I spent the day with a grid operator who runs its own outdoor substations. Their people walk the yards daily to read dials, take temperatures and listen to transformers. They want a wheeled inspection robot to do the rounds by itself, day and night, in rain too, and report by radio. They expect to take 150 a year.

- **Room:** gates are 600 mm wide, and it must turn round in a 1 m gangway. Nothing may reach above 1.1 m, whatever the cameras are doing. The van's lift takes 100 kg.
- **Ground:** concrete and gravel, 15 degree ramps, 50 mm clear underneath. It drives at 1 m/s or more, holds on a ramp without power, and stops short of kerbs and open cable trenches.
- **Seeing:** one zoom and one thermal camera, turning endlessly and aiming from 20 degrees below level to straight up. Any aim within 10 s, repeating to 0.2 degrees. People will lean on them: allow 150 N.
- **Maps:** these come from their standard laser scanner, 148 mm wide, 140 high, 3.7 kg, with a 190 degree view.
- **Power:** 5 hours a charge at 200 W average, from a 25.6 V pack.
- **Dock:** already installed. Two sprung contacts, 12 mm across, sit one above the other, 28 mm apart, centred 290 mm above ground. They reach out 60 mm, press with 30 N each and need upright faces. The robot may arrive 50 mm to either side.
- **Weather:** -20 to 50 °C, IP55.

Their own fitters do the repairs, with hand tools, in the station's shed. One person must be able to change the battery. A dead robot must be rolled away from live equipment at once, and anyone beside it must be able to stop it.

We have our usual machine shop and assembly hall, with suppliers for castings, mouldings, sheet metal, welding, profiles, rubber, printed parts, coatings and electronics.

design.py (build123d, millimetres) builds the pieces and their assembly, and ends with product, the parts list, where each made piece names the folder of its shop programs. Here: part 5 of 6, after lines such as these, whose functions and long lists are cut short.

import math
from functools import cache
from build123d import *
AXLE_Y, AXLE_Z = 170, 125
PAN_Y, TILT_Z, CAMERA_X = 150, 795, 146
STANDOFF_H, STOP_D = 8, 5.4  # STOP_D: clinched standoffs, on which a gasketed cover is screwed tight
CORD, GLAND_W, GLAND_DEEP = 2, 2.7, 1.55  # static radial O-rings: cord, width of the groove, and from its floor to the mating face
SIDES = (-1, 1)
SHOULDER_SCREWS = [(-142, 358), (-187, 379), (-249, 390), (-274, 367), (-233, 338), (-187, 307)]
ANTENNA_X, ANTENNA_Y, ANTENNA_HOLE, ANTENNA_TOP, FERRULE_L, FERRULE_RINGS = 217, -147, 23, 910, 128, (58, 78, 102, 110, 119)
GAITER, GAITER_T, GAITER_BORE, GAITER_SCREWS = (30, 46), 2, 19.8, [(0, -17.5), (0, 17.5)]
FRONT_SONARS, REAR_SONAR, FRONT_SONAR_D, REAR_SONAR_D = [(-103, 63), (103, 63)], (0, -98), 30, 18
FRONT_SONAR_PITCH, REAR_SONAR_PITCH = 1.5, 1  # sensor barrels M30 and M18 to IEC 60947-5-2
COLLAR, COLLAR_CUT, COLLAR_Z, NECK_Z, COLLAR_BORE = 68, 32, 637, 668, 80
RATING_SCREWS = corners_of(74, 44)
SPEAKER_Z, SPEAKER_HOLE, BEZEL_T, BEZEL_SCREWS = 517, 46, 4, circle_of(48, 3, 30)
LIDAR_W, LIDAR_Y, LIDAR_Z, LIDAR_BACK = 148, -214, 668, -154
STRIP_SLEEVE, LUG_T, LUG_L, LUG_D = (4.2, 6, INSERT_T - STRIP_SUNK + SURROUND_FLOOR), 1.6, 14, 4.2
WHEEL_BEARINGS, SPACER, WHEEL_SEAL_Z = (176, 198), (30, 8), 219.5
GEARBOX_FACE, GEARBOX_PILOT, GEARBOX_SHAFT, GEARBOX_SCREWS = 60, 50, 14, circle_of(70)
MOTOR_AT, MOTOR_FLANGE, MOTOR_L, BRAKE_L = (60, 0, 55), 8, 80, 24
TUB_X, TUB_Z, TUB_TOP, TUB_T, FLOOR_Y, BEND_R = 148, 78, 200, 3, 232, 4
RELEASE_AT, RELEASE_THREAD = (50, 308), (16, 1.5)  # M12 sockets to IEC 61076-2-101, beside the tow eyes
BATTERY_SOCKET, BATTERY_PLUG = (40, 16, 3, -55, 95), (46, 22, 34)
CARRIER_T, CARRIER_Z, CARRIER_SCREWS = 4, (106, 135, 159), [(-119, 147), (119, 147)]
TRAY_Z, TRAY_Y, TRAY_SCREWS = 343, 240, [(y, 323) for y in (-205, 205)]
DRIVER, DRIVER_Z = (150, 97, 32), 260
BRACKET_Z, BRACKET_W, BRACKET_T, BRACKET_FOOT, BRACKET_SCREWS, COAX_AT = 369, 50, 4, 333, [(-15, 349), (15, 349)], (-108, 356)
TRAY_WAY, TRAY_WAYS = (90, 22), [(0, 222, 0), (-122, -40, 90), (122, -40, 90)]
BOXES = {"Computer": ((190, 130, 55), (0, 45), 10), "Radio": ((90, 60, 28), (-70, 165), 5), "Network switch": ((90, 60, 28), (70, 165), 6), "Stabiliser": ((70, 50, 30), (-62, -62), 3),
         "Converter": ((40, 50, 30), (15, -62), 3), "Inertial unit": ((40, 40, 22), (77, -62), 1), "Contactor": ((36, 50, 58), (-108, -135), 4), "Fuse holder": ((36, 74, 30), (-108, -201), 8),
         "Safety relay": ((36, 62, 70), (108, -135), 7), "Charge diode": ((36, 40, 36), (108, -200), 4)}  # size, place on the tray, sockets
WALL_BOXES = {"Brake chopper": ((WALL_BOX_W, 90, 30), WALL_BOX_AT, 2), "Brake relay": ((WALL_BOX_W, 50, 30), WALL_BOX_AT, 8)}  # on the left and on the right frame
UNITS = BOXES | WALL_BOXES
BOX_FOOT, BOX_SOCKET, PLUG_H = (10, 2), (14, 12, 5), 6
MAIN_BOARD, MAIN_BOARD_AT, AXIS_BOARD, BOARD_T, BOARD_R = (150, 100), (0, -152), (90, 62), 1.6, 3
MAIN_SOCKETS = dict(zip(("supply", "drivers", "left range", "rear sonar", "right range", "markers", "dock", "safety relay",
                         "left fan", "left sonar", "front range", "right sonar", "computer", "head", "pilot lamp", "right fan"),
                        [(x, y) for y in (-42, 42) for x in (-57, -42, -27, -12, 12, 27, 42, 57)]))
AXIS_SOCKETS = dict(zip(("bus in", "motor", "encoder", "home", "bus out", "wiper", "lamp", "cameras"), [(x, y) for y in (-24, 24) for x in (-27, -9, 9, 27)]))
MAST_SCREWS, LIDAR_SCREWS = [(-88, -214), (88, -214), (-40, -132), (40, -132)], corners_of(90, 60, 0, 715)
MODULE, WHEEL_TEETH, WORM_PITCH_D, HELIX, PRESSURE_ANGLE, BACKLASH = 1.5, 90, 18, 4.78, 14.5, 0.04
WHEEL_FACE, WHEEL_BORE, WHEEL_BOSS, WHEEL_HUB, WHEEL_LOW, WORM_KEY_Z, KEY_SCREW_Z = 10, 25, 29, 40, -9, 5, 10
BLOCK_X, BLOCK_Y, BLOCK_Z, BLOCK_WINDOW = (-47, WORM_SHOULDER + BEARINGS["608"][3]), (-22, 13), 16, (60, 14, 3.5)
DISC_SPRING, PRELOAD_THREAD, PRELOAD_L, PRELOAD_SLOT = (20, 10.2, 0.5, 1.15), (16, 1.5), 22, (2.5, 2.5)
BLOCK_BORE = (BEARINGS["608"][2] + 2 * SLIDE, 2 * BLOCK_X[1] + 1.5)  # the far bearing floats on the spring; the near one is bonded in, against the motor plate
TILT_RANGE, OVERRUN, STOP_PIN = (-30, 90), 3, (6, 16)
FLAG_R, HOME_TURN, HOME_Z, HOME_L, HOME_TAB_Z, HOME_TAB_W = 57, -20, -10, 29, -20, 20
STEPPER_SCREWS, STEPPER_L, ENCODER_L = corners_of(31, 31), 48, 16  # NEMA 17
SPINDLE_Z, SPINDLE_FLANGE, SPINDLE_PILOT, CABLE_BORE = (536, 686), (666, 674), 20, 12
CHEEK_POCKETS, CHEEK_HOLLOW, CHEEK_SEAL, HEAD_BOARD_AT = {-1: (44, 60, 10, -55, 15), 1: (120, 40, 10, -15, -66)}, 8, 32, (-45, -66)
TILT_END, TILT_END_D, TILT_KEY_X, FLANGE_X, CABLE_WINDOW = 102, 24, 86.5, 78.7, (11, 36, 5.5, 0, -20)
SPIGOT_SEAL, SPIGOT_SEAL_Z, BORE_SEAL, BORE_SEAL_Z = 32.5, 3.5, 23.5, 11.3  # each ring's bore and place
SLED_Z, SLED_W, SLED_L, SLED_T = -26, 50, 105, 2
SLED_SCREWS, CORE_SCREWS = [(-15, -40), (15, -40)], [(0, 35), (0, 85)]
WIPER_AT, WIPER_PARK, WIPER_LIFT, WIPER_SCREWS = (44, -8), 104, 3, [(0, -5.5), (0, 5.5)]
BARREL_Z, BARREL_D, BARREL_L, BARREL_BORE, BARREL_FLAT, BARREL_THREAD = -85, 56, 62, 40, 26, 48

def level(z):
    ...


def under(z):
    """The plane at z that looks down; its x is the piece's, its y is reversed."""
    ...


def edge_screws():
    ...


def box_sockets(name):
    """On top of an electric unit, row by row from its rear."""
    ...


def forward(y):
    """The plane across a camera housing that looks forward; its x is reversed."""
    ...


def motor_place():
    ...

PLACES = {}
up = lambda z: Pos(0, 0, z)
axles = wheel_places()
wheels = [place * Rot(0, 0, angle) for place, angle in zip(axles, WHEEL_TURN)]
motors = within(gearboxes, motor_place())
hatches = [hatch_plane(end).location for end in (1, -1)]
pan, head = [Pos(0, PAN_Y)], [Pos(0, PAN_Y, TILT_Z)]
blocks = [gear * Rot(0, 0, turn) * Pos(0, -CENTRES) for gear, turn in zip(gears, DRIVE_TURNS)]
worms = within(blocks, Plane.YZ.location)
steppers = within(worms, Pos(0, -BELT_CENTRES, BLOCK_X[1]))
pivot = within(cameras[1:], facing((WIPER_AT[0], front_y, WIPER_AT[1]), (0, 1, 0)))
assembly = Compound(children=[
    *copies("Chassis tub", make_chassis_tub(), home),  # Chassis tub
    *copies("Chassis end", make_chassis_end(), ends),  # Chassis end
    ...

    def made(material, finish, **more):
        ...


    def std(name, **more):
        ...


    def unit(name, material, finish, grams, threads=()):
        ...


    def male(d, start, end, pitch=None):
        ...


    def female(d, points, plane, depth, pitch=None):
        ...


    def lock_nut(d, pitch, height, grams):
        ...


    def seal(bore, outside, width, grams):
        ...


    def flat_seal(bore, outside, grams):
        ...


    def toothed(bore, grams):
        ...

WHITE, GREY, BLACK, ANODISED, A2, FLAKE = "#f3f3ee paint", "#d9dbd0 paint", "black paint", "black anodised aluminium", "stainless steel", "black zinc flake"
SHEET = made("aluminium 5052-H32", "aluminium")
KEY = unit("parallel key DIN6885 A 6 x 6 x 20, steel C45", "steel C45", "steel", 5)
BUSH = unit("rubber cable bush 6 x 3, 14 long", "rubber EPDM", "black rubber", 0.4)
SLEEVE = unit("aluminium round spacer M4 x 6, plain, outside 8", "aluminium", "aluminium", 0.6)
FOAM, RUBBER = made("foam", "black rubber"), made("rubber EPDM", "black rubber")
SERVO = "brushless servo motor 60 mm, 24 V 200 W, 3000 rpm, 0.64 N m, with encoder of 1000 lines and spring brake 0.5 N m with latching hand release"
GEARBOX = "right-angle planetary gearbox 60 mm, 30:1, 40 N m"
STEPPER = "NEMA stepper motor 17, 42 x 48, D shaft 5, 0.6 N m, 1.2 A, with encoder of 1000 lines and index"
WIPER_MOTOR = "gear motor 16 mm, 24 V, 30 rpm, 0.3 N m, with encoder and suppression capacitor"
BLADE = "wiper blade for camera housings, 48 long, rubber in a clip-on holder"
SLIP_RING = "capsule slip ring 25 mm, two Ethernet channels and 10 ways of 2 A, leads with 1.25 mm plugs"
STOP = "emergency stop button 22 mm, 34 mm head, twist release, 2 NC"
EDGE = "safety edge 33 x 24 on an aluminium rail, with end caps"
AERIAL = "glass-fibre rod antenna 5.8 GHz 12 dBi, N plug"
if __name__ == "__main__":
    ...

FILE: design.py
    PILOT = "LED pilot lamp 22 mm, green, 24 V 0.5 W"
    SPEAKER = "weatherproof panel speaker 58 mm, 8 ohm 3 W"
    MARKER = "LED marker lamp 10 mm, white, 24 V 0.3 W"
    CORE_THREADS = female(3, [(x, -y) for x, y in CORE_SCREWS], under(SLED_Z), 8)
    NOSE_THREAD = female(BARREL_THREAD, [(0, 0)], under(0), 10, 1)
    pieces = {
        "Chassis tub": made("mild steel S235", BLACK),
        "Chassis end": made("mild steel S235", BLACK),
        "Corner filler": made("mild steel S235", BLACK),
        "Cross member": made("mild steel S235", BLACK),
        "Cross member nut": std("CLINCH M4"),
        "Chassis nut M6": std("CLINCH M6"),
        "Chassis nut M5": std("CLINCH M5"),
        "Bumper nut": std("CLINCH M6"),
        "Eye bolt": unit("eye bolt DIN580 M8, 140 kg, stainless", "stainless steel 304", "stainless steel", 50, male(8, 0, -13)),
        "Eye nut": std("ISO7040 M8"),
        "Drain plug": unit("push-in drain and vent plug for a 12 mm hole", "rubber EPDM", "black rubber", 2),
        "Edge bush": BUSH,
        "Release socket": unit("M12 panel inlet with 4 male pins, A-coded, M16 x 1.5 fixing, 4 A, IP67", "brass", "nickel", 21, male(RELEASE_THREAD[0], 0, -10, RELEASE_THREAD[1]) + male(12, 4, 13, 1)),
        "Release nut": lock_nut(*RELEASE_THREAD, 3, 2.8),
        "Release cap": unit("screw-on sealing cap M12 x 1, IP67", "PA6", "black plastic", 1, female(12, [(0, 0)], under(4), 9.5, 1)),
        "Bearing housing": made("aluminium 6061-T6", ANODISED),
        "Wheel bearing outer": std("BEARING 6204"),
        "Wheel bearing inner": std("BEARING 6204"),
        "Wheel seal": seal(30, 47, 7, 16),
        "Wheel shaft": made("alloy steel 42CrMo4", "zinc steel"),
        "Wheel spacer": made("stainless steel 303", "stainless steel"),
        "Wheel key": KEY,
        "Rim": made("aluminium 6061-T6", "aluminium", inside=BLACK),
        "Tyre": unit("foam-filled tyre 250 x 70 for a split rim of 5 inches, 100 kg", "rubber NR", "black rubber", 1150),
        "Bead ring": made("aluminium 5052-H32", ANODISED),
        "Bead screw": std("ISO4762 M4x12", finish=A2),
        "Wheel washer": std("ISO7089 M12", finish="copper"),
        "Wheel nut": unit("all-metal flange lock nut DIN6927 M12, class 8", "steel", "zinc steel", 20, female(12, [(0, 0)], level(12), 12)),
        "Housing screw": std("ISO4762 M6x16", finish=A2),
        "Gearbox case": unit(GEARBOX, "steel", "aluminium", 1000, female(5, GEARBOX_SCREWS, level(TUB_X - TUB_T), 12) + female(5, GEARBOX_SCREWS, Plane(motor_place()), 12)),
        "Gearbox output": unit(GEARBOX, "steel", "steel", 410),
        "Gearbox input": unit(GEARBOX, "steel", "steel", 90),
        "Gearbox screw": std("ISO4762 M5x20", finish=A2),
        "Wheel motor": unit(SERVO, "steel", "black paint", 700),
        "Wheel rotor": unit(SERVO, "steel", "steel", 250),
        "Wheel brake": unit(SERVO, "steel", "dark grey paint", 300),
        "Wheel encoder": unit(SERVO, "PA6", "black plastic", 60),
        "Motor screw": std("ISO4762 M5x16", finish=A2),
        "Battery tray": SHEET,
        "Battery tray screw": std("ISO10642 M4x10", finish=A2),
        "Battery nut": std("CLINCH M5"),
        "Battery": unit("lithium iron phosphate battery 25.6 V 50 Ah, 100 A, 150 A for 10 s, self-heating, with BMS protection, thermistor, CAN and its own 150 A fuse", "steel", "blue paint", 12500),
        "Battery screw": std("ISO7380 M5x10", finish=A2),
        "Battery plug": unit("keyed, touch-safe power connector, two poles of 120 A and two CAN pins, angled", "PC", "grey plastic", 60),
        "Left frame": SHEET,
        "Right frame": SHEET,
        "Frame nut": std("CLINCH M5"),
        "Frame screw": std("ISO4762 M5x10", finish=A2),
        "Motor driver": unit("dual brushless servo driver 20 to 36 V, 2 x 12 A, 2 x 30 A peak, CAN, with 24 V brake outputs, quick-stop and direction-inhibit inputs", "aluminium", "black paint", 520),
        "Driver nut": std("CLINCH M4"),
        "Driver screw": std("ISO4762 M4x10", finish=A2),
        "Brake chopper": unit("brake chopper (shunt regulator), on at 31 V, 25 A, with its own resistor of 1.5 ohm, 100 W, 700 W for 2 s", "aluminium", "aluminium", 350),
        "Brake relay": unit("changeover relay module, 8 poles of 2 A, coil 24 V 1 W with diode", "PA6", "grey plastic", 90),
        "Wall unit nut": std("CLINCH M4"),
        "Wall unit screw": std("ISO4762 M4x8", finish=A2),
        "Fan": unit("fan 60 x 25, 24 V 2 W", "PBT", "black plastic", 60),
        "Fan nut": std("CLINCH M4"),
        "Fan screw": std("ISO4762 M4x30", finish=A2),
        "Air filter": made("foam", "black plastic"),
        "Vent cowl": made("ASA", "black plastic"),
        "Mudguard": made("aluminium 5052-H32", ANODISED),
        "Mudguard nut": std("CLINCH M4"),
        "Mudguard screw": std("ISO4762 M4x8", finish=A2),
        "Air dam": FOAM,
        "Corner seal": RUBBER,
        "Corner plug": FOAM,
        "Tub seal": FOAM,
        "Grommet": unit("rubber grommet for a 10 mm hole and a 4 mm cable", "rubber EPDM", "black rubber", 0.6),
        "Bracket nut": std("CLINCH M4"),
        "Antenna bracket": made("structural steel S355", "zinc steel"),
        "Bracket screw": std("ISO4762 M4x10", finish=A2),
        "Antenna socket": unit("N-type bulkhead socket, 5/8-24", "brass", "nickel", 35, male(15.9, 0, 14, 1.058)),
        "Antenna nut": lock_nut(15.9, 1.058, 3, 2.8),
        "Antenna ferrule": unit(AERIAL, "aluminium", "nickel", 90, female(15.9, [(0, 0)], under(3), 12, 1.058)),
        "Antenna": unit(AERIAL, "glass fibre", "#5c6468 plastic", 140),
        "Electronics tray": SHEET,
        "Tray nut": std("CLINCH M5"),
        "Unit nut": std("CLINCH M4"),
        "Edge trim": unit("rubber edge grommet strip for 3 mm sheet, 205 long", "rubber EPDM", "black rubber", 2),
        "Tray shim": unit("slotted shim 20 x 20 x 1, slot 6, peelable", "aluminium", "aluminium", 0.9),
        "Tray screw": std("ISO4762 M5x10", finish=A2),
        "Computer": unit("fanless industrial computer 15 to 36 V, 35 W, -20 to 60 C, six serial ports", "aluminium", "dark grey paint", 1700),
        "Radio": unit("wireless bridge 5.8 GHz, 12 V 8 W, two external antenna ports", "aluminium", "aluminium", 220),
        "Network switch": unit("Ethernet switch, 5 ports, 12 V 3 W", "steel", "blue paint", 240),
        "Stabiliser": unit("buck-boost DC-DC converter 18 to 36 V to 24 V, 150 W", "aluminium", "aluminium", 260),
        "Converter": unit("DC-DC converter 18 to 36 V to 12 V, 30 W", "aluminium", "aluminium", 110),
        "Inertial unit": unit("inertial measurement unit, 5 V, USB", "aluminium", "orange paint", 60),
        "Contactor": unit("DC contactor, two poles of 100 A, coil 18 to 32 V 4 W with diode", "PA6", "black plastic", 190),
        "Fuse holder": unit("fuse block with fuses: drives 60 A time-lag, charge 20 A, electronics 10 A", "PA6", "black plastic", 80),
        "Safety relay": unit("configurable two-channel safety relay 24 V, separate inputs for stop button and two safety edges, 4 A outputs, one delayed 0.5 s", "PA6", "yellow plastic", 180),
        "Charge diode": unit("ideal diode module 60 V 30 A, with sense output", "aluminium", "black paint", 70),
        "Unit screw": std("ISO4762 M4x8", finish=A2),
        "Standoff": unit("hexagon standoff M3 x 8, male and female", "brass", "brass", 1.5, male(3, 0, -5) + female(3, [(0, 0)], level(STANDOFF_H), 6)),
        "Main board": made("FR4", "green plastic"),
        "Axis board": made("FR4", "green plastic"),
        "Board screw": std("ISO4762 M3x6", finish=A2),
        "Deck plate": SHEET,
        "Deck gasket": FOAM,
        "Deck grommet": unit("membrane grommet M16 for a cable of 2 to 5 mm, IP67", "rubber EPDM", "black rubber", 2),
        "Deck screw": std("ISO10642 M5x12", finish=A2),
        "Body band": made("ASA", WHITE),
        "Left side": made("ASA", WHITE),
        "Right side": made("ASA", WHITE),
        "Deck angle": made("ASA", "white plastic"),
        "Corner angle": made("ASA", "white plastic"),
        "Front left grille": made("PA12", "black plastic"),
        "Rear left grille": made("PA12", "black plastic"),
        "Front right grille": made("PA12", "black plastic"),
        "Rear right grille": made("PA12", "black plastic"),
        "Shoulder cover": made("aluminium 5052-H32", WHITE),
        "Shoulder screw": std("TAPPING 2.9x9.5", finish=FLAKE),
        "Antenna gaiter": made("rubber EPDM", "white rubber"),
        "Gaiter screw": std("TAPPING 2.9x9.5", finish=A2),
        "Hatch frame": SHEET,
        "Frame tape": made("foam", "white rubber"),
        "Hatch standoff": unit("self-clinching standoff 3.5M3 x 6, heavy wall, through thread", "stainless steel", "stainless steel", 0.7, female(3, [(0, 0)], level(6), 6)),
        "Skirt seal": unit("self-adhesive closed-cell foam strip 3 x 3, 296 long", "foam", "black rubber", 0.4),
        "Body nut": std("CLINCH M4"),
        "Body bush": unit("rubber bush 6 x 9, 3 long", "rubber EPDM", "black rubber", 0.15),
        "Body sleeve": unit("stainless round spacer M4 x 6, plain, outside 6", "stainless steel", "stainless steel", 0.65),
        "Body screw": std("ISO7380 M4x12", finish=FLAKE),
        "Cleat": made("aluminium 6061-T6", "aluminium"),
        "Cleat sleeve": SLEEVE,
        "Cleat screw": std("ISO10642 M4x20", finish=A2),
        "Well frame": SHEET,
        "Well sleeve": SLEEVE,
        "Well screw": std("ISO7380 M4x16", finish=A2),
        "Button gasket": flat_seal(22, 26, 0.2),
        "Emergency stop body": unit(STOP, "PA6", "black plastic", 35, male(22, -0.5, -15, 1.5)),
        "Emergency stop head": unit(STOP, "PA6", "red plastic", 9),
        "Main switch": unit("selector switch 22 mm, on and off, 30 V 10 A, IP65", "PA6", "black plastic", 30, male(22, -0.5, -14, 1.5)),
        "Pilot bezel": unit(PILOT, "PA6", "white plastic", 13, male(22, -0.5, -14, 1.5)),
        "Pilot lamp": unit(PILOT, "PC", "#50e070 plastic", 5),
        "Button nut": lock_nut(22, 1.5, 4, 7),
        "Hatch gasket": FOAM,
        "Front hatch": made("aluminium 5052-H32", WHITE),
        "Rear hatch": made("aluminium 5052-H32", WHITE),
        "Hatch screw": std("ISO7380 M3x6", finish=FLAKE),
        "Sonar gasket": flat_seal(FRONT_SONAR_D, 41, 0.7),
        "Front sonar": unit("ultrasonic sensor M30, flush, 24 V, IP67", "PBT", "#1c3f8f plastic", 45, male(FRONT_SONAR_D, -0.5, -20, FRONT_SONAR_PITCH)),
        "Front sonar nut": lock_nut(FRONT_SONAR_D, FRONT_SONAR_PITCH, 5, 17),
        "Collar gasket": flat_seal(REAR_SONAR_D, 38, 1),
        "Sonar collar": made("acetal (POM)", "white plastic", threads=female(REAR_SONAR_D, [(0, 0)], level(12), 12, REAR_SONAR_PITCH)),
        "Rear sonar": unit("ultrasonic sensor M18 x 1, 24 V, IP67", "PBT", "#1c5f9f plastic", 25, male(REAR_SONAR_D, -30, 12.5, REAR_SONAR_PITCH)),
        "Rear sonar nut": lock_nut(REAR_SONAR_D, REAR_SONAR_PITCH, 4, 8),
        "Sensor pocket": made("PA12", "white plastic"),
        "Range sensor": unit("infrared multi-zone range sensor, 50 x 20 degrees, 4 m, 30 Hz, with taught background, 5 V, IP65", "ABS", "grey plastic", 11),
        "Range screw": std("TAPPING 2.9x9.5", finish=A2),
        "Contact surround": made("PA12", WHITE),
        "Surround screw": std("TAPPING 2.9x9.5", finish=A2),
        "Contact insert": made("ASA", "black plastic"),
        "Charging strip": made("brass C360", "brass"),
        "Strip sleeve": unit("brass round spacer M4 x 6, plain, outside 6", "brass", "brass", 0.7),
        "Strip washer": std("ISO7089 M4", finish=A2),
        "Ring terminal": unit("bare ring terminal 2.5 mm2, M4", "copper, tinned", "tin", 1.2),
        "Strip screw": std("ISO4762 M4x12", finish=A2),
        "Bumper carrier": made("structural steel S355", BLACK),
        "Bumper gusset": made("structural steel S355", BLACK),
        "Safety edge": unit(EDGE, "rubber EPDM", "black rubber", 330, [thread for place in edge_screws() for thread in female(4, [(0, 0)], Plane(place).offset(-CARRIER_T), 8)]),
        "Edge cap": unit(EDGE, "PA6", "dark grey plastic", 8),
        "Edge screw": std("ISO7380 M4x10", finish=FLAKE),
        "Bumper screw": std("ISO7380 M6x12", finish=A2),
        "Lidar mast": SHEET,
        "Mast screw": std("ISO4762 M5x10", finish=A2),
        "Lidar": unit("outdoor laser scanner (lidar) 190 degrees, 80 m, 24 V 22 W, IP67", "aluminium", "black plastic", 3700, female(6, LIDAR_SCREWS, forward(LIDAR_BACK - LIDAR_Y), 11)),
        "Lidar screw": std("ISO7380 M6x12", finish=A2),
        "Turret front": made("ASA", WHITE),
        "Turret rear": made("ASA", WHITE),
        "Turret cap": made("ASA", WHITE),
        "Front seam flange": made("ASA", "white plastic"),
        "Rear seam flange": made("ASA", "white plastic"),
        "Cap tab": made("ASA", "white plastic"),
        "Glare shield": made("ASA", "black plastic"),
        "Slot baffle": made("ASA", "white plastic"),
        "Status window": made("acrylic", "grey plastic"),
        "Turret screw": std("TAPPING 3.5x13", finish=FLAKE),
        "Cap screw": std("TAPPING 3.5x9.5", finish=FLAKE),
        "Rating plate": made("stainless steel 304", "stainless steel"),
        "Rating screw": std("TAPPING 2.9x9.5", finish=A2),
        "Screw boss": made("ASA", "white plastic"),
        "Speaker bezel": unit(SPEAKER, "zinc", "chrome", 50, male(SPEAKER_HOLE, -0.5, -20, 1.5) + female(2, BEZEL_SCREWS, level(BEZEL_T), BEZEL_T - 0.3)),
        "Bezel screw": std("ISO4762 M2x3", finish=A2),
        "Speaker": unit(SPEAKER, "ABS", "black plastic", 45),
        "Speaker nut": lock_nut(SPEAKER_HOLE, 1.5, 5, 26),
        "Marker lamp": unit(MARKER, "PA6", "black plastic", 3),
        "Marker lens": unit(MARKER, "PC", "white plastic", 0.2),
        "Foot gasket": made("foam", "white rubber"),
        "Pedestal": made("ASA", WHITE),
        "Rain ring": RUBBER,
        "Vent membrane": unit("self-adhesive vent membrane 14 x 28 on a polyester backing, IP67", "PET", "black plastic", 0.1),
        "Nut strip": SHEET,
        "Pedestal gasket": RUBBER,
        "Pedestal cover": made("aluminium 5052-H32", WHITE),
        "Pedestal screw": std("ISO7380 M4x10", finish=FLAKE),
        "Foot screw": std("ISO7380 M4x12", finish=FLAKE),

        "Slip ring riser": made("acetal (POM)", "white plastic"),
        "Slip ring": unit(SLIP_RING, "ABS", "black plastic", 45),
        "Slip ring rotor": unit(SLIP_RING, "ABS", "black plastic", 10),
        "Rotor coupling": unit("silicone sleeve 9 x 12, 10 long", "silicone", "white rubber", 0.6),
        "Slip ring screw": std("ISO4762 M3x20", finish=A2),
        "Pan post": made("aluminium 6061-T6", "aluminium"),
        "Post seal": unit("bonded seal M6, 6.7 x 11 x 1, nitrile, 400 bar", "zinc steel", "zinc steel", 0.34),
        "Post screw": std("ISO4762 M6x16", finish=A2),
        "Pan plate": made("aluminium 6061-T6", "aluminium"),
        "Pan plate screw": std("ISO4762 M6x20", finish=A2),
        "Pan hub": made("aluminium 6061-T6", ANODISED),
        "Pan hub screw": std("ISO4762 M5x16", finish=A2),
        "Pan bearing outer": std("BEARING 6005"),
        "Pan bearing inner": std("BEARING 6005"),
        "Pan seal": seal(30, 47, 7, 16),
        "Pan spindle": made("steel C45", "zinc steel", threads=male(WHEEL_BORE, SPINDLE_Z[0], SPINDLE_Z[0] + 9.5, 1.5)),
        "Pan spacer": made("stainless steel 304", "stainless steel"),
        "Spindle nut": unit("self-locking bearing nut KM5, M25 x 1.5", "steel", "steel", 28, female(WHEEL_BORE, [(0, 0)], level(7), 7, 1.5)),
        "Worm wheel": made("phosphor bronze", "bronze"),
        "Worm wheel key": KEY,
        "Key screw": std("ISO4026 M4x5"),
        "Flag screw": std("ISO4762 M4x8", finish=FLAKE),
        "Stop pin": std("ISO2338 6x16"),
        "Worm block": made("aluminium 6061-T6", "aluminium", threads=female(PRELOAD_THREAD[0], [(0, 0)], Plane.ZY.offset(-BLOCK_X[0]), BLOCK_X[1] - BLOCK_X[0] - BLOCK_BORE[1], PRELOAD_THREAD[1])),
        "Block dowel": std("ISO2338 5x12"),
        "Block washer": std("ISO7089 M4", finish=A2),
        "Block screw": std("ISO4762 M4x40", finish=A2),
        "Worm": made("alloy steel 42CrMo4", "steel"),
        "Worm bearing outer": std("BEARING 608"),
        "Worm bearing inner": std("BEARING 608"),
        "Disc spring": {**unit("disc spring DIN 2093 C, 20 x 10.2 x 0.5, 254 N", "spring steel", "blackened steel", 0.9), "flexible": True},
        "Preload screw": made("stainless steel 303", "stainless steel", threads=male(PRELOAD_THREAD[0], 0, -PRELOAD_L, PRELOAD_THREAD[1])),
        "Preload nut": std("ISO4035 M16x1.5"),
        "Motor plate": SHEET,
        "Motor plate screw": std("ISO7380 M4x10", finish=A2),
        "Stepper": unit(STEPPER, "steel", "black paint", 320, female(3, STEPPER_SCREWS, Plane.XY, 4.5)),
        "Stepper rotor": unit(STEPPER, "steel", "steel", 90),
        "Stepper screw": std("ISO7380 M3x6", finish=A2),
        "Motor pulley": toothed(5, 10),
        "Worm pulley": toothed(8, 9),
        "Motor pulley screw": std("ISO4026 M3x5"),
        "Worm pulley screw": std("ISO4026 M3x5"),
        "Timing belt": {**unit("timing belt GT2, 6 wide, endless, 158 long, 79 teeth", "rubber", "black rubber", 1.2), "flexible": True},
        "Home sensor": unit("inductive home switch M8, 24 V, NPN", "stainless steel", "stainless steel", 12, male(8, 0, HOME_L, 1)),
        "Home sensor nut": lock_nut(8, 1, 3, 1.4),
        "Neck": made("aluminium 6061-T6", ANODISED),
        "Head shell": made("aluminium 6063-T6", GREY),
        "Neck screw": std("ISO4762 M5x25", finish=A2),
        "Left cheek": made("aluminium 6061-T6", GREY),
        "Right cheek": made("aluminium 6061-T6", GREY),
        "Cheek screw": std("ISO10642 M4x20", finish=A2),
        "Tilt bearing outer": std("BEARING 6805"),
        "Tilt bearing inner": std("BEARING 6805"),
        "Wave washer": {**unit("wave spring washer for bearing 6805, 36.6 x 32.2 x 0.4, 50 N", "spring steel", "steel", 0.75), "flexible": True},
        "Tilt seal": seal(25, CHEEK_SEAL, 4, 3),
        "Tilt shaft": made("stainless steel 303", "stainless steel"),
        "Head hood": made("aluminium 5052-H32", GREY),
        "Hood seal": unit("self-adhesive closed-cell foam strip 3 x 3, 156 long", "foam", "grey rubber", 0.2),
        "Hood washer": unit("large washer DIN9021 M4, 4.3 x 12 x 1, stainless", "stainless steel", "stainless steel", 0.8),
        "Hood screw": std("ISO7380 M4x10", finish=A2),
        "Service nut": std("CLINCH M3"),
        "Service gasket": RUBBER,
        "Service cover": made("aluminium 5052-H32", GREY),
        "Service screw": std("ISO7380 M3x8", finish=A2),
        "Flange key": unit("parallel key DIN6885 A 6 x 6 x 14, stainless A4", "stainless steel 316", "stainless steel", 3.6),
        "Tilt flange": made("aluminium 6061-T6", ANODISED),
        "Flange spigot seal": std(f"ORING {SPIGOT_SEAL}x{CORD}", material="rubber EPDM"),
        "Flange bore seal": std(f"ORING {BORE_SEAL}x{CORD}", material="rubber EPDM"),
        "Flange screw": std("ISO10642 M4x12", finish=A2),
        "Flange set screw": std("ISO4026 M4x12", finish=A2),
        "Thermal tube": made("aluminium 6063-T6", GREY),
        "Zoom tube": made("aluminium 6063-T6", GREY),
        "Camera gasket": RUBBER,
        "Thermal front": made("aluminium 6061-T6", GREY),
        "Zoom front": made("aluminium 6061-T6", GREY),
        "Front screw": std("ISO4762 M3x16", finish=A2),
        "Rear cap": made("aluminium 6061-T6", GREY),
        "Rear screw": std("ISO10642 M3x12", finish=A2),
        "Thermal shade": made("aluminium 5052-H32", GREY),
        "Zoom shade": made("aluminium 5052-H32", GREY),
        "Shade screw": std("ISO7380 M3x8", finish=A2),
        "Camera sled": SHEET,
        "Sled screw": std("ISO7380 M3x8", finish=A2),
        "Thermal camera": unit("thermal network camera module 640 x 480, 25 mm lens, with H.264 coder and audio input, 1.25 mm sockets, 12 V 4 W", "aluminium", "black paint", 420, CORE_THREADS),
        "Zoom camera": unit("zoom network camera module 30x, 1080p, with H.264 coder, 1.25 mm sockets, 12 V 5 W", "aluminium", "black paint", 380, CORE_THREADS),
        "Core screw": std("ISO7380 M3x8", finish=A2),
        "Window ring": made("aluminium 6061-T6", ANODISED),
        "Germanium window": unit("germanium window 38 x 2, coated", "germanium", "#c9b4cf glass", 12),
        "Zoom window": unit("toughened glass window 75 x 3", "glass", "clear", 33),
        "Window heater": unit("self-adhesive self-limiting PTC heater pad 12 V 4 W, with thermostat and thermal fuse", "aluminium", "orange plastic", 2),
        "Wiper motor": unit(WIPER_MOTOR, "steel", "steel", 36, female(2, WIPER_SCREWS, Plane.XY, 5)),
        "Wiper shaft": unit(WIPER_MOTOR, "steel", "steel", 1.1),
        "Wiper seal": std("ORING 3x1"),
        "Wiper motor screw": std("ISO4762 M2x8", finish=A2),
        "Wiper hub": made("stainless steel 303", "stainless steel"),
        "Wiper arm": made("stainless spring steel 301", "stainless steel", flexible=True),
        "Wiper arm screw": std("ISO4762 M2x4", finish=A2),
        "Wiper set screw": std("ISO4026 M2x6", finish=A2),
        "Wiper blade": unit(BLADE, "rubber EPDM", "black rubber", 0.4),
        "Blade holder": unit(BLADE, "PA6", "black plastic", 1.8),
        "Barrel": made("aluminium 6061-T6", GREY, threads=male(BARREL_THREAD, BARREL_L + 2, BARREL_L + 9, 1)),
        "Microphone nose": made("aluminium 6061-T6", GREY, threads=NOSE_THREAD),
        "Lamp bezel": made("aluminium 6061-T6", GREY, threads=NOSE_THREAD),
        "Microphone": unit("weatherproof microphone capsule with preamplifier, 12 V", "aluminium", "aluminium", 4),
        "Lamp module": unit("LED spot module with reflector, 12 V 3 W", "aluminium", "chrome", 30),
        "Lamp window": unit("toughened glass window 50 x 3", "glass", "clear", 15),
        "Barrel saddle": made("aluminium 5052-H32", GREY),
        "Cable bush": BUSH,
        "Barrel screw": std("ISO10642 M4x8", finish=A2),
        "Saddle screw": std("ISO7380 M4x8", finish=A2),
    }
    pieces = {name: entry if "bought" in entry else {"folder": name.lower().replace(" ", "_"), **entry} for name, entry in pieces.items()}

    def every(*names):
        return [f"{name}-{k + 1}" for name in names for k in range(len(PLACES[name]))]

    def share(k, parts, *names):
        """The copies that belong to the k-th of several like units."""
        return [copy for name in names for copy in every(name)[k * len(PLACES[name]) // parts:(k + 1) * len(PLACES[name]) // parts]]

    def place_of(copy):
        name, _, number = copy.rpartition("-")
        return PLACES[name][int(number) - 1]

    def axis_of(place, sign=1):
        return [round(sign * v, 6) for v in Plane(place).z_dir]

    def joined(many, few, how):
        return [[copy, few[k * len(few) // len(many)], how] for k, copy in enumerate(many)]

    def hinge(name, on, moves, place, **more):
        return {"name": name, "type": "hinge", "on": on, "moves": moves, "at": place.position, "axis": axis_of(place), **more}

    # Bodies, joints and gearing
    WHEEL_NAMES = ["front left", "rear left", "front right", "rear right"]
    DRIVE_FIXED = ("Worm block", "Block dowel", "Block washer", "Block screw", "Disc spring", "Preload screw", "Preload nut", "Worm bearing outer", "Motor plate", "Motor plate screw",
                   "Stepper", "Stepper screw", "Timing belt", "Home sensor", "Home sensor nut")
    DRIVE_WHEEL = ("Worm wheel", "Worm wheel key", "Key screw", "Flag screw")
    bodies = {"chassis": every("Chassis tub"),
              "head": every("Pan spindle", "Pan spacer", "Pan bearing inner", "Spindle nut", "Slip ring rotor", "Rotor coupling", "Neck", "Neck screw", "Head shell", "Left cheek", "Right cheek", "Cheek screw", "Tilt bearing outer",
                            "Wave washer", "Tilt seal", "Head hood", "Hood seal", "Hood washer", "Hood screw", "Service nut", "Service gasket", "Service cover", "Service screw") + share(0, 2, *DRIVE_WHEEL) + share(1, 2, *DRIVE_FIXED, "Axis board")
              + every("Standoff")[-4:] + every("Board screw")[-4:] + every("Stop pin")[1:],
              "cameras": every("Tilt shaft", "Tilt bearing inner", "Flange key", "Tilt flange", "Flange screw", "Flange set screw", "Thermal tube", "Zoom tube", "Thermal front", "Zoom front", "Front screw",
                               "Rear cap", "Rear screw", "Thermal shade", "Zoom shade", "Shade screw", "Camera sled", "Sled screw", "Thermal camera", "Zoom camera", "Core screw", "Window ring",
                               "Germanium window", "Zoom window", "Wiper motor", "Wiper motor screw", "Barrel", "Microphone nose", "Lamp bezel", "Microphone", "Lamp module", "Lamp window",
                               "Barrel saddle", "Cable bush", "Barrel screw", "Saddle screw", "Camera gasket", "Flange spigot seal", "Flange bore seal", "Wiper seal", "Window heater") + share(1, 2, *DRIVE_WHEEL) + every("Stop pin")[:1],
              "wiper": every("Wiper shaft", "Wiper hub", "Wiper arm", "Wiper arm screw", "Wiper set screw", "Wiper blade", "Blade holder")}
    joints = [hinge("pan", "chassis", "head", pan[0] * up(NECK_Z)), hinge("tilt", "head", "cameras", head[0], axis=[1, 0, 0], range=TILT_RANGE),
              hinge("wipe", "cameras", "wiper", pivot[0], axis=[0, -1, 0], range=[0, 85])]
    couples, drives = [], []
    for k, name in enumerate(WHEEL_NAMES):
        bodies[f"{name} wheel"] = share(k, 4, "Tyre", "Rim", "Bead ring", "Bead screw", "Wheel shaft", "Wheel key", "Wheel spacer", "Wheel bearing inner", "Wheel washer", "Wheel nut", "Gearbox output")
        bodies[f"{name} rotor"] = share(k, 4, "Wheel rotor", "Gearbox input")
        joints += [hinge(f"{name} wheel", "chassis", f"{name} wheel", axles[k] * up(WHEEL_BEARINGS[1]), axis=[-1, 0, 0]), hinge(f"{name} rotor", "chassis", f"{name} rotor", motors[k])]
        couples.append({"follows": f"{name} rotor", "drive": f"{name} wheel", "ratio": 30, "between": share(k, 4, "Gearbox input", "Gearbox output"), "unit": True})
        drives.append({"joint": f"{name} wheel", "by": share(k, 4, "Wheel motor", "Wheel rotor"), "rated": 17, "peak": 40, "speed": 550, "brake": True})
    for k, (name, base, hand) in enumerate((("pan", "chassis", -1), ("tilt", "head", 1))):
        bodies[f"{name} worm"] = share(k, 2, "Worm", "Worm bearing inner", "Worm pulley", "Worm pulley screw")
        bodies[f"{name} rotor"] = share(k, 2, "Stepper rotor", "Motor pulley", "Motor pulley screw")
        joints += [hinge(f"{name} worm", base, f"{name} worm", worms[k]), hinge(f"{name} rotor", base, f"{name} rotor", steppers[k])]
        couples += [{"follows": f"{name} worm", "drive": name, "ratio": hand * WHEEL_TEETH, "between": share(k, 2, "Worm", "Worm wheel")},
                    {"follows": f"{name} rotor", "drive": f"{name} worm", "between": share(k, 2, "Motor pulley", "Worm pulley"), "belt": f"Timing belt-{k + 1}"}]
        drives.append({"joint": name, "by": share(k, 2, "Stepper", "Stepper rotor"), "rated": 8, "peak": 12, "speed": (35, 20)[k]})
    drives.append({"joint": "wipe", "by": every("Wiper motor", "Wiper shaft"), "rated": 0.3, "peak": 0.5, "speed": 180})

    FRAMES, FRAME_NUTS = every("Left frame", "Right frame"), ("Frame nut", "Bracket nut", "Driver nut", "Wall unit nut", "Fan nut", "Tray nut", "Mudguard nut")
    bosses = iter(every("Screw boss"))
    BOSSES = [[next(bosses) for _ in screws] for screws in (SHOULDER_SCREWS, SHOULDER_SCREWS, RATING_SCREWS, GAITER_SCREWS, GAITER_SCREWS)]
    # Lip seals and clinched parts are drawn at their holes' sizes
    # Thread lock on the machine screws, the worms' grease, and the sealant on frames, wheel housings, well frame, deck's screws, slip ring and its riser, and cheeks are not drawn
    # The Flange screws pass the camera housing's wall and are set in anaerobic thread sealant, as is the Flange set screw; the flanges' O-rings and keyways take silicone grease
    # Plastic is bonded to metal with elastic adhesive; the glue lines are not drawn
    joins = [*(join for many, few, how in (
        ("Corner filler", "Chassis tub", "weld"), ("Corner filler", "Chassis end", "weld"), ("Body bush", "Chassis end", "press"), ("Skirt seal", "Chassis end", "glue"),
        ("Tub seal", "Chassis tub", "glue"), ("Corner plug", "Body band", "glue"), ("Foot gasket", "Body band", "glue"),
        ("Chassis end", "Chassis tub", "weld"), ("Chassis nut M6", "Chassis tub", "press"), ("Chassis nut M5", "Chassis tub", "press"), ("Bumper nut", "Chassis end", "press"),
        ("Cross member", "Chassis tub", "weld"), ("Cross member nut", "Cross member", "press"), ("Drain plug", "Chassis tub", "snap"), ("Wheel bearing outer", "Bearing housing", "press"),
        ("Wheel seal", "Bearing housing", "press"), ("Bumper gusset", "Bumper carrier", "weld"), ("Vent membrane", "Pedestal", "glue"), ("Unit nut", "Electronics tray", "press"),
        ("Battery nut", "Battery tray", "press"), ("Battery plug", "Battery", "press"), ("Edge bush", "Chassis end", "press"), ("Edge trim", "Electronics tray", "snap"),
        ("Deck gasket", "Deck plate", "glue"), ("Deck grommet", "Deck plate", "snap"), ("Hatch standoff", "Hatch frame", "press"), ("Body nut", "Hatch frame", "press"),
        ("Rain ring", "Pedestal", "glue"), ("Hood seal", "Head shell", "glue"), ("Service nut", "Head hood", "press"), ("Service gasket", "Service cover", "glue"), ("Cable bush", "Barrel saddle", "press"),
        ("Left side", "Body band", "glue"), ("Right side", "Body band", "glue"), ("Frame tape", "Body band", "glue"), ("Hatch frame", "Frame tape", "glue"),
        ("Deck angle", "Body band", "glue"), ("Corner angle", "Hatch frame", "glue"), ("Pedestal gasket", "Pedestal", "glue"), ("Front left grille", "Left side", "glue"),
        ("Rear left grille", "Left side", "glue"), ("Front right grille", "Right side", "glue"), ("Rear right grille", "Right side", "glue"), ("Hatch gasket", "Hatch frame", "glue"),
        ("Glare shield", "Turret cap", "glue"), ("Status window", "Turret rear", "glue"), ("Nut strip", "Pedestal", "glue"), ("Front seam flange", "Turret front", "glue"),
        ("Rear seam flange", "Turret rear", "glue"), ("Cap tab", "Turret cap", "glue"), ("Slot baffle", "Turret cap", "glue"), ("Pan bearing outer", "Pan hub", "press"),
        ("Pan seal", "Pan hub", "press"), ("Rotor coupling", "Pan spindle", "press"), ("Slip ring rotor", "Rotor coupling", "press"),
        ("Wheel bearing inner", "Wheel shaft", "press"), ("Worm bearing inner", "Worm", "press"), ("Blade holder", "Wiper arm", "snap"),
        ("Window ring", "Thermal front", "glue"), ("Germanium window", "Window ring", "glue"), ("Zoom window", "Zoom front", "glue"),
        ("Antenna", "Antenna ferrule", "glue"), ("Marker lens", "Marker lamp", "glue"), ("Pilot lamp", "Pilot bezel", "glue"),
        ("Contact surround", "Rear hatch", "glue"), ("Contact insert", "Contact surround", "glue"), ("Charging strip", "Contact insert", "glue"),  # bedded in silicone
        ("Microphone", "Microphone nose", "glue"), ("Lamp window", "Lamp bezel", "glue")) for join in joined(every(many), every(few), how)),
        ["Tilt bearing outer-1", "Left cheek-1", "press"], *joined(every("Block dowel"), every("Pan plate", "Left cheek"), "press"), *joined(every("Tilt seal"), every("Left cheek", "Right cheek"), "press"),
        *joined(every("Sensor pocket"), every("Front hatch", "Rear hatch", "Rear hatch"), "glue"), *joined(every("Marker lamp"), every("Pedestal", "Turret rear"), "glue"), ["Lamp module-1", "Barrel-2", "glue"],
        *(join for many in FRAME_NUTS for join in joined(every(many), FRAMES, "press")),
        *(join for many, how in (("Vent cowl", "glue"), ("Air dam", "glue"), ("Corner seal", "glue"), ("Grommet", "snap")) for join in joined(every(many), FRAMES, how)),
        *joined(every("Deck angle", "Corner angle"), every("Left side", "Right side", "Right side", "Left side", "Left side", "Right side"), "glue"),
        *joined(every("Stop pin"), ["Worm wheel-2", "Left cheek-1", "Left cheek-1"], "press"), ["Pan bearing inner-2", "Pan spindle-1", "press"],
        *joined(every("Window heater"), every("Thermal front", "Zoom front"), "glue"), *joined(every("Worm bearing outer")[1::2], every("Worm block"), "glue"),
        *([boss, shell, "glue"] for bosses, shell in zip(BOSSES, every("Left side", "Right side", "Turret rear", "Left side", "Right side")) for boss in bosses)]

    # Order of assembly
    ABOVE, BELOW, AHEAD, BEHIND, LEFT, RIGHT = [0, 0, 1], [0, 0, -1], [0, 1, 0], [0, -1, 0], [-1, 0, 0], [1, 0, 0]

    def put(what, way=None, travel=30, **more):
        return [{"put": what, **({"from": way, "travel": travel} if way else {}), **more}]

    def fit(what, travel=25, sign=1):
        """Each copy comes along its own axis."""
        ways = {}
        for copy in what:
            ways.setdefault(tuple(axis_of(place_of(copy), sign)), []).append(copy)
        return [step for way, group in ways.items() for step in put(group, list(way), travel)]

    def group(name, steps, way, travel, **more):
        return [{"group": name, "steps": steps}, *put([f"@{name}"], way, travel, **more)]

    def wheel_drive(k):
        of, out, inside = lambda *names: share(k, 4, *names), axis_of(axles[k]), axis_of(axles[k], -1)
        bearing = lambda n: share(2 * k + n, 8, "Wheel bearing outer", "Wheel bearing inner")
        axle = put(of("Wheel shaft")) + put(bearing(0), out, 90)  # pressed on by its inner ring, and into the housing by its outer; the second bearing on both rings at once
        hub = (put(of("Bearing housing")) + group(f"{WHEEL_NAMES[k]} axle", axle, inside, 120) + put(of("Wheel spacer")[:1], out, 75) + put(bearing(1), out, 70)
               + put(of("Wheel seal"), out, 55) + put(of("Wheel spacer")[1:], out, 55) + put(of("Wheel key"), Plane(wheels[k]).x_dir, 10))
        gearmotor = put(of("Gearbox case", "Gearbox output", "Gearbox input")) + put(of("Wheel motor", "Wheel rotor", "Wheel brake", "Wheel encoder"), axis_of(motors[k]), 50) + fit(of("Motor screw"))
        name, way_in = f"{WHEEL_NAMES[k]} gearmotor", [[40 * v for v in inside], [0, 0, 120]]
        return (group(f"{WHEEL_NAMES[k]} hub", hub, out, 20) + fit(of("Housing screw")) + [{"group": name, "steps": gearmotor}] + put([f"@{name}"], path=way_in) + fit(of("Gearbox screw")))

    def worm_drive(k, name):
        """The greased pair is run in for an hour each way against 8 N m and washed; then the block is set to its backlash again, and the motor's index to half a turn from the flag's edge."""
        of, out = lambda *names: share(k, 2, *names), axis_of(worms[k])
        bearing = lambda n: share(2 * k + n, 4, "Worm bearing outer", "Worm bearing inner")
        worm = put(of("Worm")) + put(bearing(0), axis_of(worms[k], -1), 15) + put(bearing(1), out, 35)
        belt = [{"put": of("Timing belt"), "in_place": "wound"}]  # it is slid on together with its two pulleys
        block = (put(of("Worm block")) + fit(of("Preload screw"), 15, -1) + put(of("Disc spring"), out, 75) + group(f"{name} worm", worm, out, 75) + put(of("Motor plate"), out) + fit(of("Motor plate screw"))
                 + fit(of("Preload nut"), 15) + fit(of("Home sensor")) + fit(of("Home sensor nut")))
        swing = {"at": PLACES["Block dowel"][k].position, "axis": axis_of(blocks[k]), "angle": -12}
        return (group(f"{name} block", block, axis_of(blocks[k], -1), 150, turn=swing) + fit(of("Block washer"), 10) + fit(of("Block screw"), 45) + fit(of("Stepper", "Stepper rotor"), 25, -1)
                + fit(of("Stepper screw")) + fit(of("Worm pulley", "Motor pulley")) + fit(of("Worm pulley screw", "Motor pulley screw"), 8) + belt)

    def side_frame(k, out):
        of = lambda *names: share(k, 2, *names)
        steps = (put([FRAMES[k]]) + fit(of(*FRAME_NUTS, "Motor driver", "Fan", "Air filter", "Grommet") + every(*WALL_BOXES)[k:k + 1], 10) + put(of("Corner seal", "Vent cowl"), out)
                 + fit(of("Driver screw", "Wall unit screw", "Fan screw"), 35))  # from inside, so that all can be changed through the hatches
        return group(f"side frame {k + 1}", steps, out, 50)

    def board_steps(k, board_copy):
        own = (slice(-8), slice(-8, -4), slice(-4, None))[k]
        return fit(every("Standoff")[own], 10) + fit([board_copy], 10) + fit(every("Board screw")[own], 10)

    def camera(k, kind):
        of, own = lambda *names: share(k, 2, *names), lambda name: [f"{kind} {name}-1"]
        sled = put(of("Camera sled")) + put(own("camera"), ABOVE) + fit(of("Core screw"), 10)
        front = put(own("front")) + group(f"{kind} core", sled, BEHIND, 20) + fit(of("Sled screw", "Window heater"), 10)
        if k:
            arm = put(every("Wiper hub")) + fit(every("Wiper arm")) + fit(every("Wiper arm screw")) + put(every("Blade holder", "Wiper blade"), BEHIND)
            front += (fit(own("window")) + put(every("Wiper seal"), BEHIND) + put(every("Wiper motor", "Wiper shaft"), BEHIND) + fit(every("Wiper motor screw"))
                      + group("wiper arm", arm, AHEAD, 15) + fit(every("Wiper set screw"), 8))
            nose = put(every("Lamp module"), AHEAD, 75) + fit(every("Lamp bezel")) + fit(every("Lamp window"))
        else:
            front += fit(every("Window ring")) + fit(every("Germanium window"))
            nose = fit(every("Microphone nose")) + fit(every("Microphone"))
        barrel = put(of("Barrel")) + fit(of("Barrel saddle")) + fit(of("Barrel screw", "Cable bush")) + nose
        flange = put(of("Tilt flange")) + fit(of("Flange spigot seal", "Flange bore seal"), 15)
        steps = (put(own("tube")) + group(f"{kind} flange", flange, (RIGHT, LEFT)[k], 20) + fit(of("Flange screw")) + group(f"{kind} barrel", barrel, BELOW, 20) + fit(of("Saddle screw"), 10)
                 + put(of("Camera gasket")[1:], AHEAD) + group(f"{kind} front", front, AHEAD, 130) + fit(of("Front screw")) + put(own("shade"), ABOVE, 100) + fit(of("Shade screw")))
        return group(f"{kind} camera", steps, (LEFT, RIGHT)[k], 30)

    hatch_frame = lambda k: put(share(k, 2, "Hatch frame")) + fit(share(k, 2, "Hatch standoff"), 10, -1) + fit(share(k, 2, "Body nut", "Frame tape"), 10)
    body = (put(every("Body band")) + put(every("Corner plug"), BELOW, 320) + group("front frame", hatch_frame(0), BEHIND, 30) + group("rear frame", hatch_frame(1), AHEAD, 30)
            + group("left side", put(every("Left side")) + put(BOSSES[0], RIGHT, 80) + fit(BOSSES[3], 10), LEFT, 30)
            + group("right side", put(every("Right side")) + put(BOSSES[1], LEFT, 80) + fit(BOSSES[4], 10), RIGHT, 30)
            + put(every("Deck angle"), BELOW, 340) + put(share(0, 2, "Corner angle"), path=[[0, -30, 0], [0, 0, -340]]) + put(share(1, 2, "Corner angle"), path=[[0, 30, 0], [0, 0, -340]])
            + put(every("Front left grille", "Front right grille"), AHEAD, 60) + put(every("Rear left grille", "Rear right grille"), BEHIND, 60)
            + fit(every("Button gasket")) + fit(every("Emergency stop body", "Emergency stop head"), 50) + fit(every("Main switch"), 50) + fit(every("Pilot bezel", "Pilot lamp"), 50) + fit(every("Button nut"), 45))
    deck = (put(every("Deck plate")) + fit(every("Deck grommet")) + fit(every("Pan post")) + fit(every("Post seal")) + fit(every("Post screw")) + fit(every("Slip ring riser"))
            + fit(every("Slip ring", "Slip ring rotor")) + fit(every("Slip ring screw")) + fit(every("Rotor coupling")) + board_steps(1, "Axis board-1"))
    tray = put(every("Electronics tray")) + fit(every("Unit nut", "Edge trim"), 10) + fit(every(*BOXES)) + fit(every("Unit screw")) + board_steps(0, "Main board-1")
    # The spacer backs the upper inner ring while the spindle is pressed in; the lower bearing is pushed home on both its rings at once.
    pan_unit = (put(every("Pan plate")) + put(["Block dowel-1"], BELOW, 10) + fit(every("Pan hub")) + fit(every("Pan hub screw"), 20) + put(share(1, 2, "Pan bearing outer", "Pan bearing inner"), ABOVE) + put(every("Pan seal"), ABOVE)
                + put(every("Pan spacer"), BELOW, 80) + put(every("Pan spindle"), ABOVE, 140) + put(share(0, 2, "Pan bearing outer", "Pan bearing inner"), BELOW, 65) + put(["Worm wheel key-1"], RIGHT, 10)
                + put(["Worm wheel-1"], BELOW, 50) + fit(every("Spindle nut")) + fit(["Key screw-1", "Flag screw-1"], 10) + worm_drive(0, "pan"))
    tilt_bearing = lambda k, way: put(share(k, 2, "Tilt bearing outer", "Tilt bearing inner"), way) + fit(share(k, 2, "Tilt seal"), 10, -1)
    left_cheek = (put(every("Left cheek")) + tilt_bearing(0, RIGHT) + put([*every("Stop pin")[1:], "Block dowel-2"], RIGHT)
                  + group("tilt shaft", put(every("Tilt shaft")) + put(["Worm wheel key-2"], ABOVE, 10) + put(["Worm wheel-2"], LEFT, 80) + fit(["Key screw-2", "Flag screw-2", "Stop pin-1"], 10), RIGHT, 40)
                  + worm_drive(1, "tilt"))
    turret_rear = (put(every("Turret rear")) + put(every("Rear seam flange"), AHEAD) + fit(every("Speaker bezel", "Speaker")) + fit(every("Speaker nut", "Bezel screw"))
                   + put(share(2, 4, "Marker lamp", "Marker lens"), BEHIND) + put(share(3, 4, "Marker lamp", "Marker lens"), BEHIND)
                   + put(every("Status window"), BEHIND) + fit(BOSSES[2], 10) + fit(every("Rating plate"), 5) + fit(every("Rating screw"), 8))
    pedestal = (put(every("Pedestal")) + put(every("Nut strip"), path=[[0, 20, 0], [0, 0, -150]]) + fit(every("Rain ring", "Pedestal gasket"))
                + [step for k, s in enumerate(SIDES) for step in put(share(k, 2, "Vent membrane"), path=[[-20 * s, 0, 0], [0, 0, -80]])]
                + fit(share(0, 4, "Marker lamp", "Marker lens")) + fit(share(1, 4, "Marker lamp", "Marker lens")))
    pocket = lambda k: fit(share(k, 3, "Sensor pocket"), 10, -1) + fit(share(k, 3, "Range sensor")) + fit(share(k, 3, "Range screw"))
    front_hatch = put(every("Front hatch")) + pocket(0) + fit(every("Sonar gasket")) + fit(every("Front sonar"), 35) + fit(every("Front sonar nut"), 35)
    contact_block = (put(every("Contact surround")) + fit(every("Contact insert")) + fit(every("Charging strip")) + fit(every("Strip sleeve"))
                     + fit(every("Strip washer")[::2]) + fit(every("Strip washer")[1::2] + every("Ring terminal")) + fit(every("Strip screw")))
    rear_hatch = (put(every("Rear hatch")) + pocket(1) + pocket(2) + group("contacts", contact_block, axis_of(hatches[1]), 20) + fit(every("Surround screw"))
                  + fit(every("Collar gasket")) + group("rear sonar", put(every("Rear sonar")) + fit(every("Sonar collar")), axis_of(hatches[1]), 35) + fit(every("Rear sonar nut"), 35))
    bumper = lambda k: put(share(k, 2, "Bumper carrier")) + put(share(k, 2, "Bumper gusset"), ABOVE) + put(share(k, 2, "Safety edge", "Edge cap"), (AHEAD, BEHIND)[k]) + fit(share(k, 2, "Edge screw"), 10)
    wheel = lambda k: put(share(k, 4, "Rim")) + fit(share(k, 4, "Tyre"), 70, -1) + fit(share(k, 4, "Bead ring"), 20, -1) + fit(share(k, 4, "Bead screw"))
    order = [*put(every("Chassis tub")), *put(["Chassis end-1"], AHEAD, 100), *put(["Chassis end-2"], BEHIND, 100), *put(every("Corner filler"), BELOW),
             *fit(every("Chassis nut M6", "Chassis nut M5", "Bumper nut", "Body bush", "Skirt seal"), 10), *fit(every("Release socket")), *fit(every("Release nut", "Release cap"), 15),
             *(step for k in (0, 1) for step in group(f"cross member {k + 1}", put(share(k, 2, "Cross member")) + fit(share(k, 2, "Cross member nut")), ABOVE, 60)), *fit(every("Edge bush"), 10),
             *fit(every("Eye bolt")), *fit(every("Eye nut"), 12), *put(every("Drain plug"), BELOW), *(step for k in (1, 3, 0, 2) for step in wheel_drive(k)),
             *group("battery tray", put(every("Battery tray")) + fit(every("Battery nut"), 10), ABOVE, 130), *fit(every("Battery tray screw")),
             *put(share(0, 2, "Tub seal"), LEFT), *put(share(1, 2, "Tub seal"), RIGHT), *side_frame(0, LEFT), *side_frame(1, RIGHT), *fit(every("Frame screw")),
             *(step for k, out in enumerate((LEFT, RIGHT)) for name in ("Mudguard", "Air dam") for step in put(share(k, 2, name), out)), *fit(every("Mudguard screw")),
             *group("tray", tray, BEHIND, 560), *put(every("Tray shim")[::2], BEHIND, 50), *put(every("Tray shim")[1::2], AHEAD, 50), *fit(every("Tray screw")),
             *put(["Antenna bracket-1"], LEFT), *put(["Antenna bracket-2"], RIGHT), *fit(every("Bracket screw")),
             *fit(every("Antenna socket"), 20, -1), *fit(every("Antenna nut")), *group("deck", deck, ABOVE, 30), *fit(every("Deck screw")), *put(every("Deck gasket"), ABOVE, 120),
             *(step for k in range(4) for step in group(f"{WHEEL_NAMES[k]} wheel", wheel(k), axis_of(axles[k]), 70)),
             *fit(every("Wheel washer")), *fit(every("Wheel nut")), *group("body", body, ABOVE, 460), *fit(every("Body sleeve")), *fit(every("Body screw")),
             *fit(every("Cleat sleeve", "Well sleeve")), *fit(every("Cleat", "Well frame")), *fit(every("Cleat screw", "Well screw")), *put(every("Foot gasket"), ABOVE, 120),
             *group("front bumper", bumper(0), AHEAD, 60), *group("rear bumper", bumper(1), BEHIND, 60), *fit(every("Bumper screw")),
             *put(["Shoulder cover-1"], LEFT), *put(["Shoulder cover-2"], RIGHT), *fit(every("Shoulder screw")),
             *fit(every("Lidar mast")), *fit(every("Mast screw")), *put(every("Lidar"), BEHIND), *fit(every("Lidar screw")),
             *group("turret front", put(every("Turret front")) + put(every("Front seam flange"), BEHIND), AHEAD, 90),
             *group("turret rear", turret_rear, BEHIND, 100), *fit(every("Turret screw"), 150), *fit(share(1, 2, "Foot screw")),
             *group("turret cap", put(every("Turret cap")) + put(every("Glare shield", "Cap tab"), BELOW, 50) + put(every("Slot baffle"), BELOW), [0, -0.025, 1], 60), *fit(every("Cap screw")),
             *group("pan unit", pan_unit, ABOVE, 100), *fit(every("Pan plate screw")), *group("pedestal", pedestal, ABOVE, 220), *fit(share(0, 2, "Foot screw"), 14),
             *put(every("Pedestal cover"), BEHIND), *fit(every("Pedestal screw")), *fit(every("Neck")), *fit(every("Head shell")), *fit(every("Neck screw"), 30),
             *group("left cheek", left_cheek, LEFT, 190), *group("right cheek", put(every("Right cheek")) + put(every("Wave washer"), LEFT) + tilt_bearing(1, LEFT) + board_steps(2, "Axis board-2"), RIGHT, 50), *fit(every("Cheek screw")),
             *put(every("Flange key"), ABOVE, 10), *camera(0, "Thermal"), *camera(1, "Zoom"), *fit(every("Flange set screw")),
             # Head and housings are still open behind: the leads, whose plugs are 8 across, are drawn through the shaft and plugged at both ends.
             *put(every("Camera gasket")[::2], BEHIND), *put(every("Rear cap"), BEHIND), *fit(every("Rear screw")),
             *fit(every("Hood seal"), 10), *group("hood", put(every("Head hood")) + fit(every("Service nut"), 10), [0, -0.7, 0.7], 40), *fit(every("Hood washer")), *fit(every("Hood screw")),
             *group("service cover", put(every("Service cover")) + fit(every("Service gasket"), 10, -1), BEHIND, 20), *fit(every("Service screw")),
             *fit(every("Antenna gaiter"), 10), *fit(every("Gaiter screw"), 10), *(step for k in (0, 1) for step in fit(share(k, 2, "Antenna ferrule", "Antenna"), 40)), *fit(every("Hatch gasket")),
             *put(every("Battery"), BEHIND, 520), *fit(every("Battery screw", "Battery plug")),
             *group("front hatch", front_hatch, axis_of(hatches[0]), 50), *group("rear hatch", rear_hatch, axis_of(hatches[1]), 50), *fit(every("Hatch screw"))]

    # Harness
    def cable(d, colour, *moves):
        """A number changes the height, a pair moves in plan, three numbers go to that point, and a name hands the cable on to that body. Bends are 3.2 d."""
        corners, owners, body = [], [], "chassis"
        for move in moves:
            if isinstance(move, str):
                body = move
            else:
                move = (corners[-1].X, corners[-1].Y, move) if isinstance(move, (int, float)) else tuple(move)
                corners, owners = [*corners, Vector(*move, corners[-1].Z) if len(move) == 2 else Vector(move)], [*owners, body]
        through, last = [], len(corners) - 1
        for k, (corner, owner) in enumerate(zip(corners, owners)):
            a, b = ((corners[i + 1] - corners[i]).normalized() for i in (max(k - 1, 0), min(k, last - 1)))
            leg = 3.2 * d * math.tan(math.radians(a.get_angle(b) / 2))
            free = [(corner, b)] if owners[max(k - 1, 0)] != owner else [(corner, a)] if owners[min(k + 1, last)] != owner or leg < 0.5 else []
            through += [[owner, point, way] for point, way in free or [(corner - a * leg, a), (corner + b * leg, b)]]
        return {"d": d, "finish": f"{colour} rubber", "through": through}

    def pair(d, start, height, end):
        """A red and a black core side by side."""
        across = Vector(0, 0, 1).cross(Vector(end) - Vector(start)).normalized() * (d / 2 + 0.1)
        return [cable(d, colour, Vector(start) + across * s, height, *onto(Vector(end) + across * s)) for s, colour in zip(SIDES, ("red", "black"))]

    def on(copy, x, y, z):
        return (place_of(copy) * Pos(x, y, z)).position

    def lead(copy, start, end):
        return on(copy, 0, 0, start), on(copy, 0, 0, end)

    def onto(point):
        return tuple(point)[:2], point

    def port(name, k, out=0):
        return on(f"{name}-1", *box_sockets(name)[k], UNITS[name][0][2] + BOX_SOCKET[2] + out)

    def from_relay(k, x):
        """Out of a socket of the brake relay, and across to x."""
        start = port("Brake relay", k)
        return start, (x, start.Y)

    def plug(copy, name, out=0):
        return on(copy, *(MAIN_SOCKETS if copy == MAIN else AXIS_SOCKETS)[name], BOARD_T + PLUG_H + out)

    def over_tilt(x, across, lift, side):
        """A free loop from the head into the tilt shaft's window, and along its bore into a camera housing."""
        y = PAN_Y - across
        return (x, PAN_Y + HEAD_BOARD_AT[0] + across, TILT_Z - 55), TILT_Z - 10 - 2 * across, "cameras", (x, y, TILT_Z + 20 - across), TILT_Z + lift, (side * (TILT_END + 9 - across), y)

    def wheel_cables(side):
        """Motor and encoder of the standing front motor and of the lying rear one; then the brake relay's leads to the driver and to both brakes."""
        x, near, (start, _, motor) = side * (TUB_X - DRIVER[2] / 2), DRIVER[0] / 2 + 8, MOTOR_AT
        brake, encoder = start + MOTOR_L + BRAKE_L / 2, start + MOTOR_L + BRAKE_L + 8
        to_driver, to_front, to_rear = {-1: (1, 5, 4), 1: (2, 3, 0)}[side]
        return [cable(6, "orange", (x, near, DRIVER_Z - 20), (x, AXLE_Y), (side * (motor + 30), AXLE_Y)),
                cable(4, "green", (x, near, DRIVER_Z + 26), (x, near + 25), (x - side * 12, AXLE_Y, AXLE_Z + encoder), (side * (motor + 26), AXLE_Y)),
                cable(6, "orange", (x, -near, DRIVER_Z - 20), (x, -near - 21), DRIVER_Z - 70, (x, -near, AXLE_Z), (side * (motor + 30), -near)),
                cable(4, "green", (x, -near, DRIVER_Z + 26), (x - side * 10, -near - 38), AXLE_Z - 26, (x - side * 10, encoder - AXLE_Y, AXLE_Z), (side * (motor + 26), encoder - AXLE_Y)),
                cable(3, "black", *from_relay(to_driver, side * 102), (side * 102, 150), (x, near + 20, DRIVER_Z + 14), (x, near)),
                cable(3, "black", *from_relay(to_front, side * motor + 42), (side * motor + 42, AXLE_Y, AXLE_Z + brake), (side * motor + 28.5, AXLE_Y)),
                cable(3, "black", *from_relay(to_rear, side * 100), AXLE_Z + 38, (side * 100, brake - AXLE_Y), AXLE_Z, (side * (motor + 28.5), brake - AXLE_Y))]

    def coax(side):
        x, (y, z) = side * (TUB_X - 13), COAX_AT
        return (x, 120), z, (x, y), (side * 175, y), (side * 195, y - 15, z - 26), *onto((side * ANTENNA_X, ANTENNA_Y, BRACKET_Z - 20))

    MAIN, PAN_BOARD, TILT_BOARD, FUSES = "Main board-1", "Axis board-1", "Axis board-2", "Fuse holder"
    WAY, UNDER_TRAY, BEHIND_TRAY = TRAY_WAYS[0][1], TRAY_Z - 11, -TRAY_Y - 28
    pole = lambda x: on("Battery plug-1", x, BATTERY_PLUG[1] / 2, 24)
    lug = lambda k: [on(f"Ring terminal-{k}", x, 0, z) for x, z in ((LUG_L, LUG_D / 2), (LUG_L + 13, LUG_D / 2), (LUG_L + 13, 30))]
    marker = lambda k, x: [on(f"Marker lamp-{k}", x, 0, z) for z in (-9, -19.5)]
    driver = lambda side, y: (side * (TUB_X - DRIVER[2] / 2 - 8), y, DRIVER_Z + DRIVER[1] / 2 + 6)
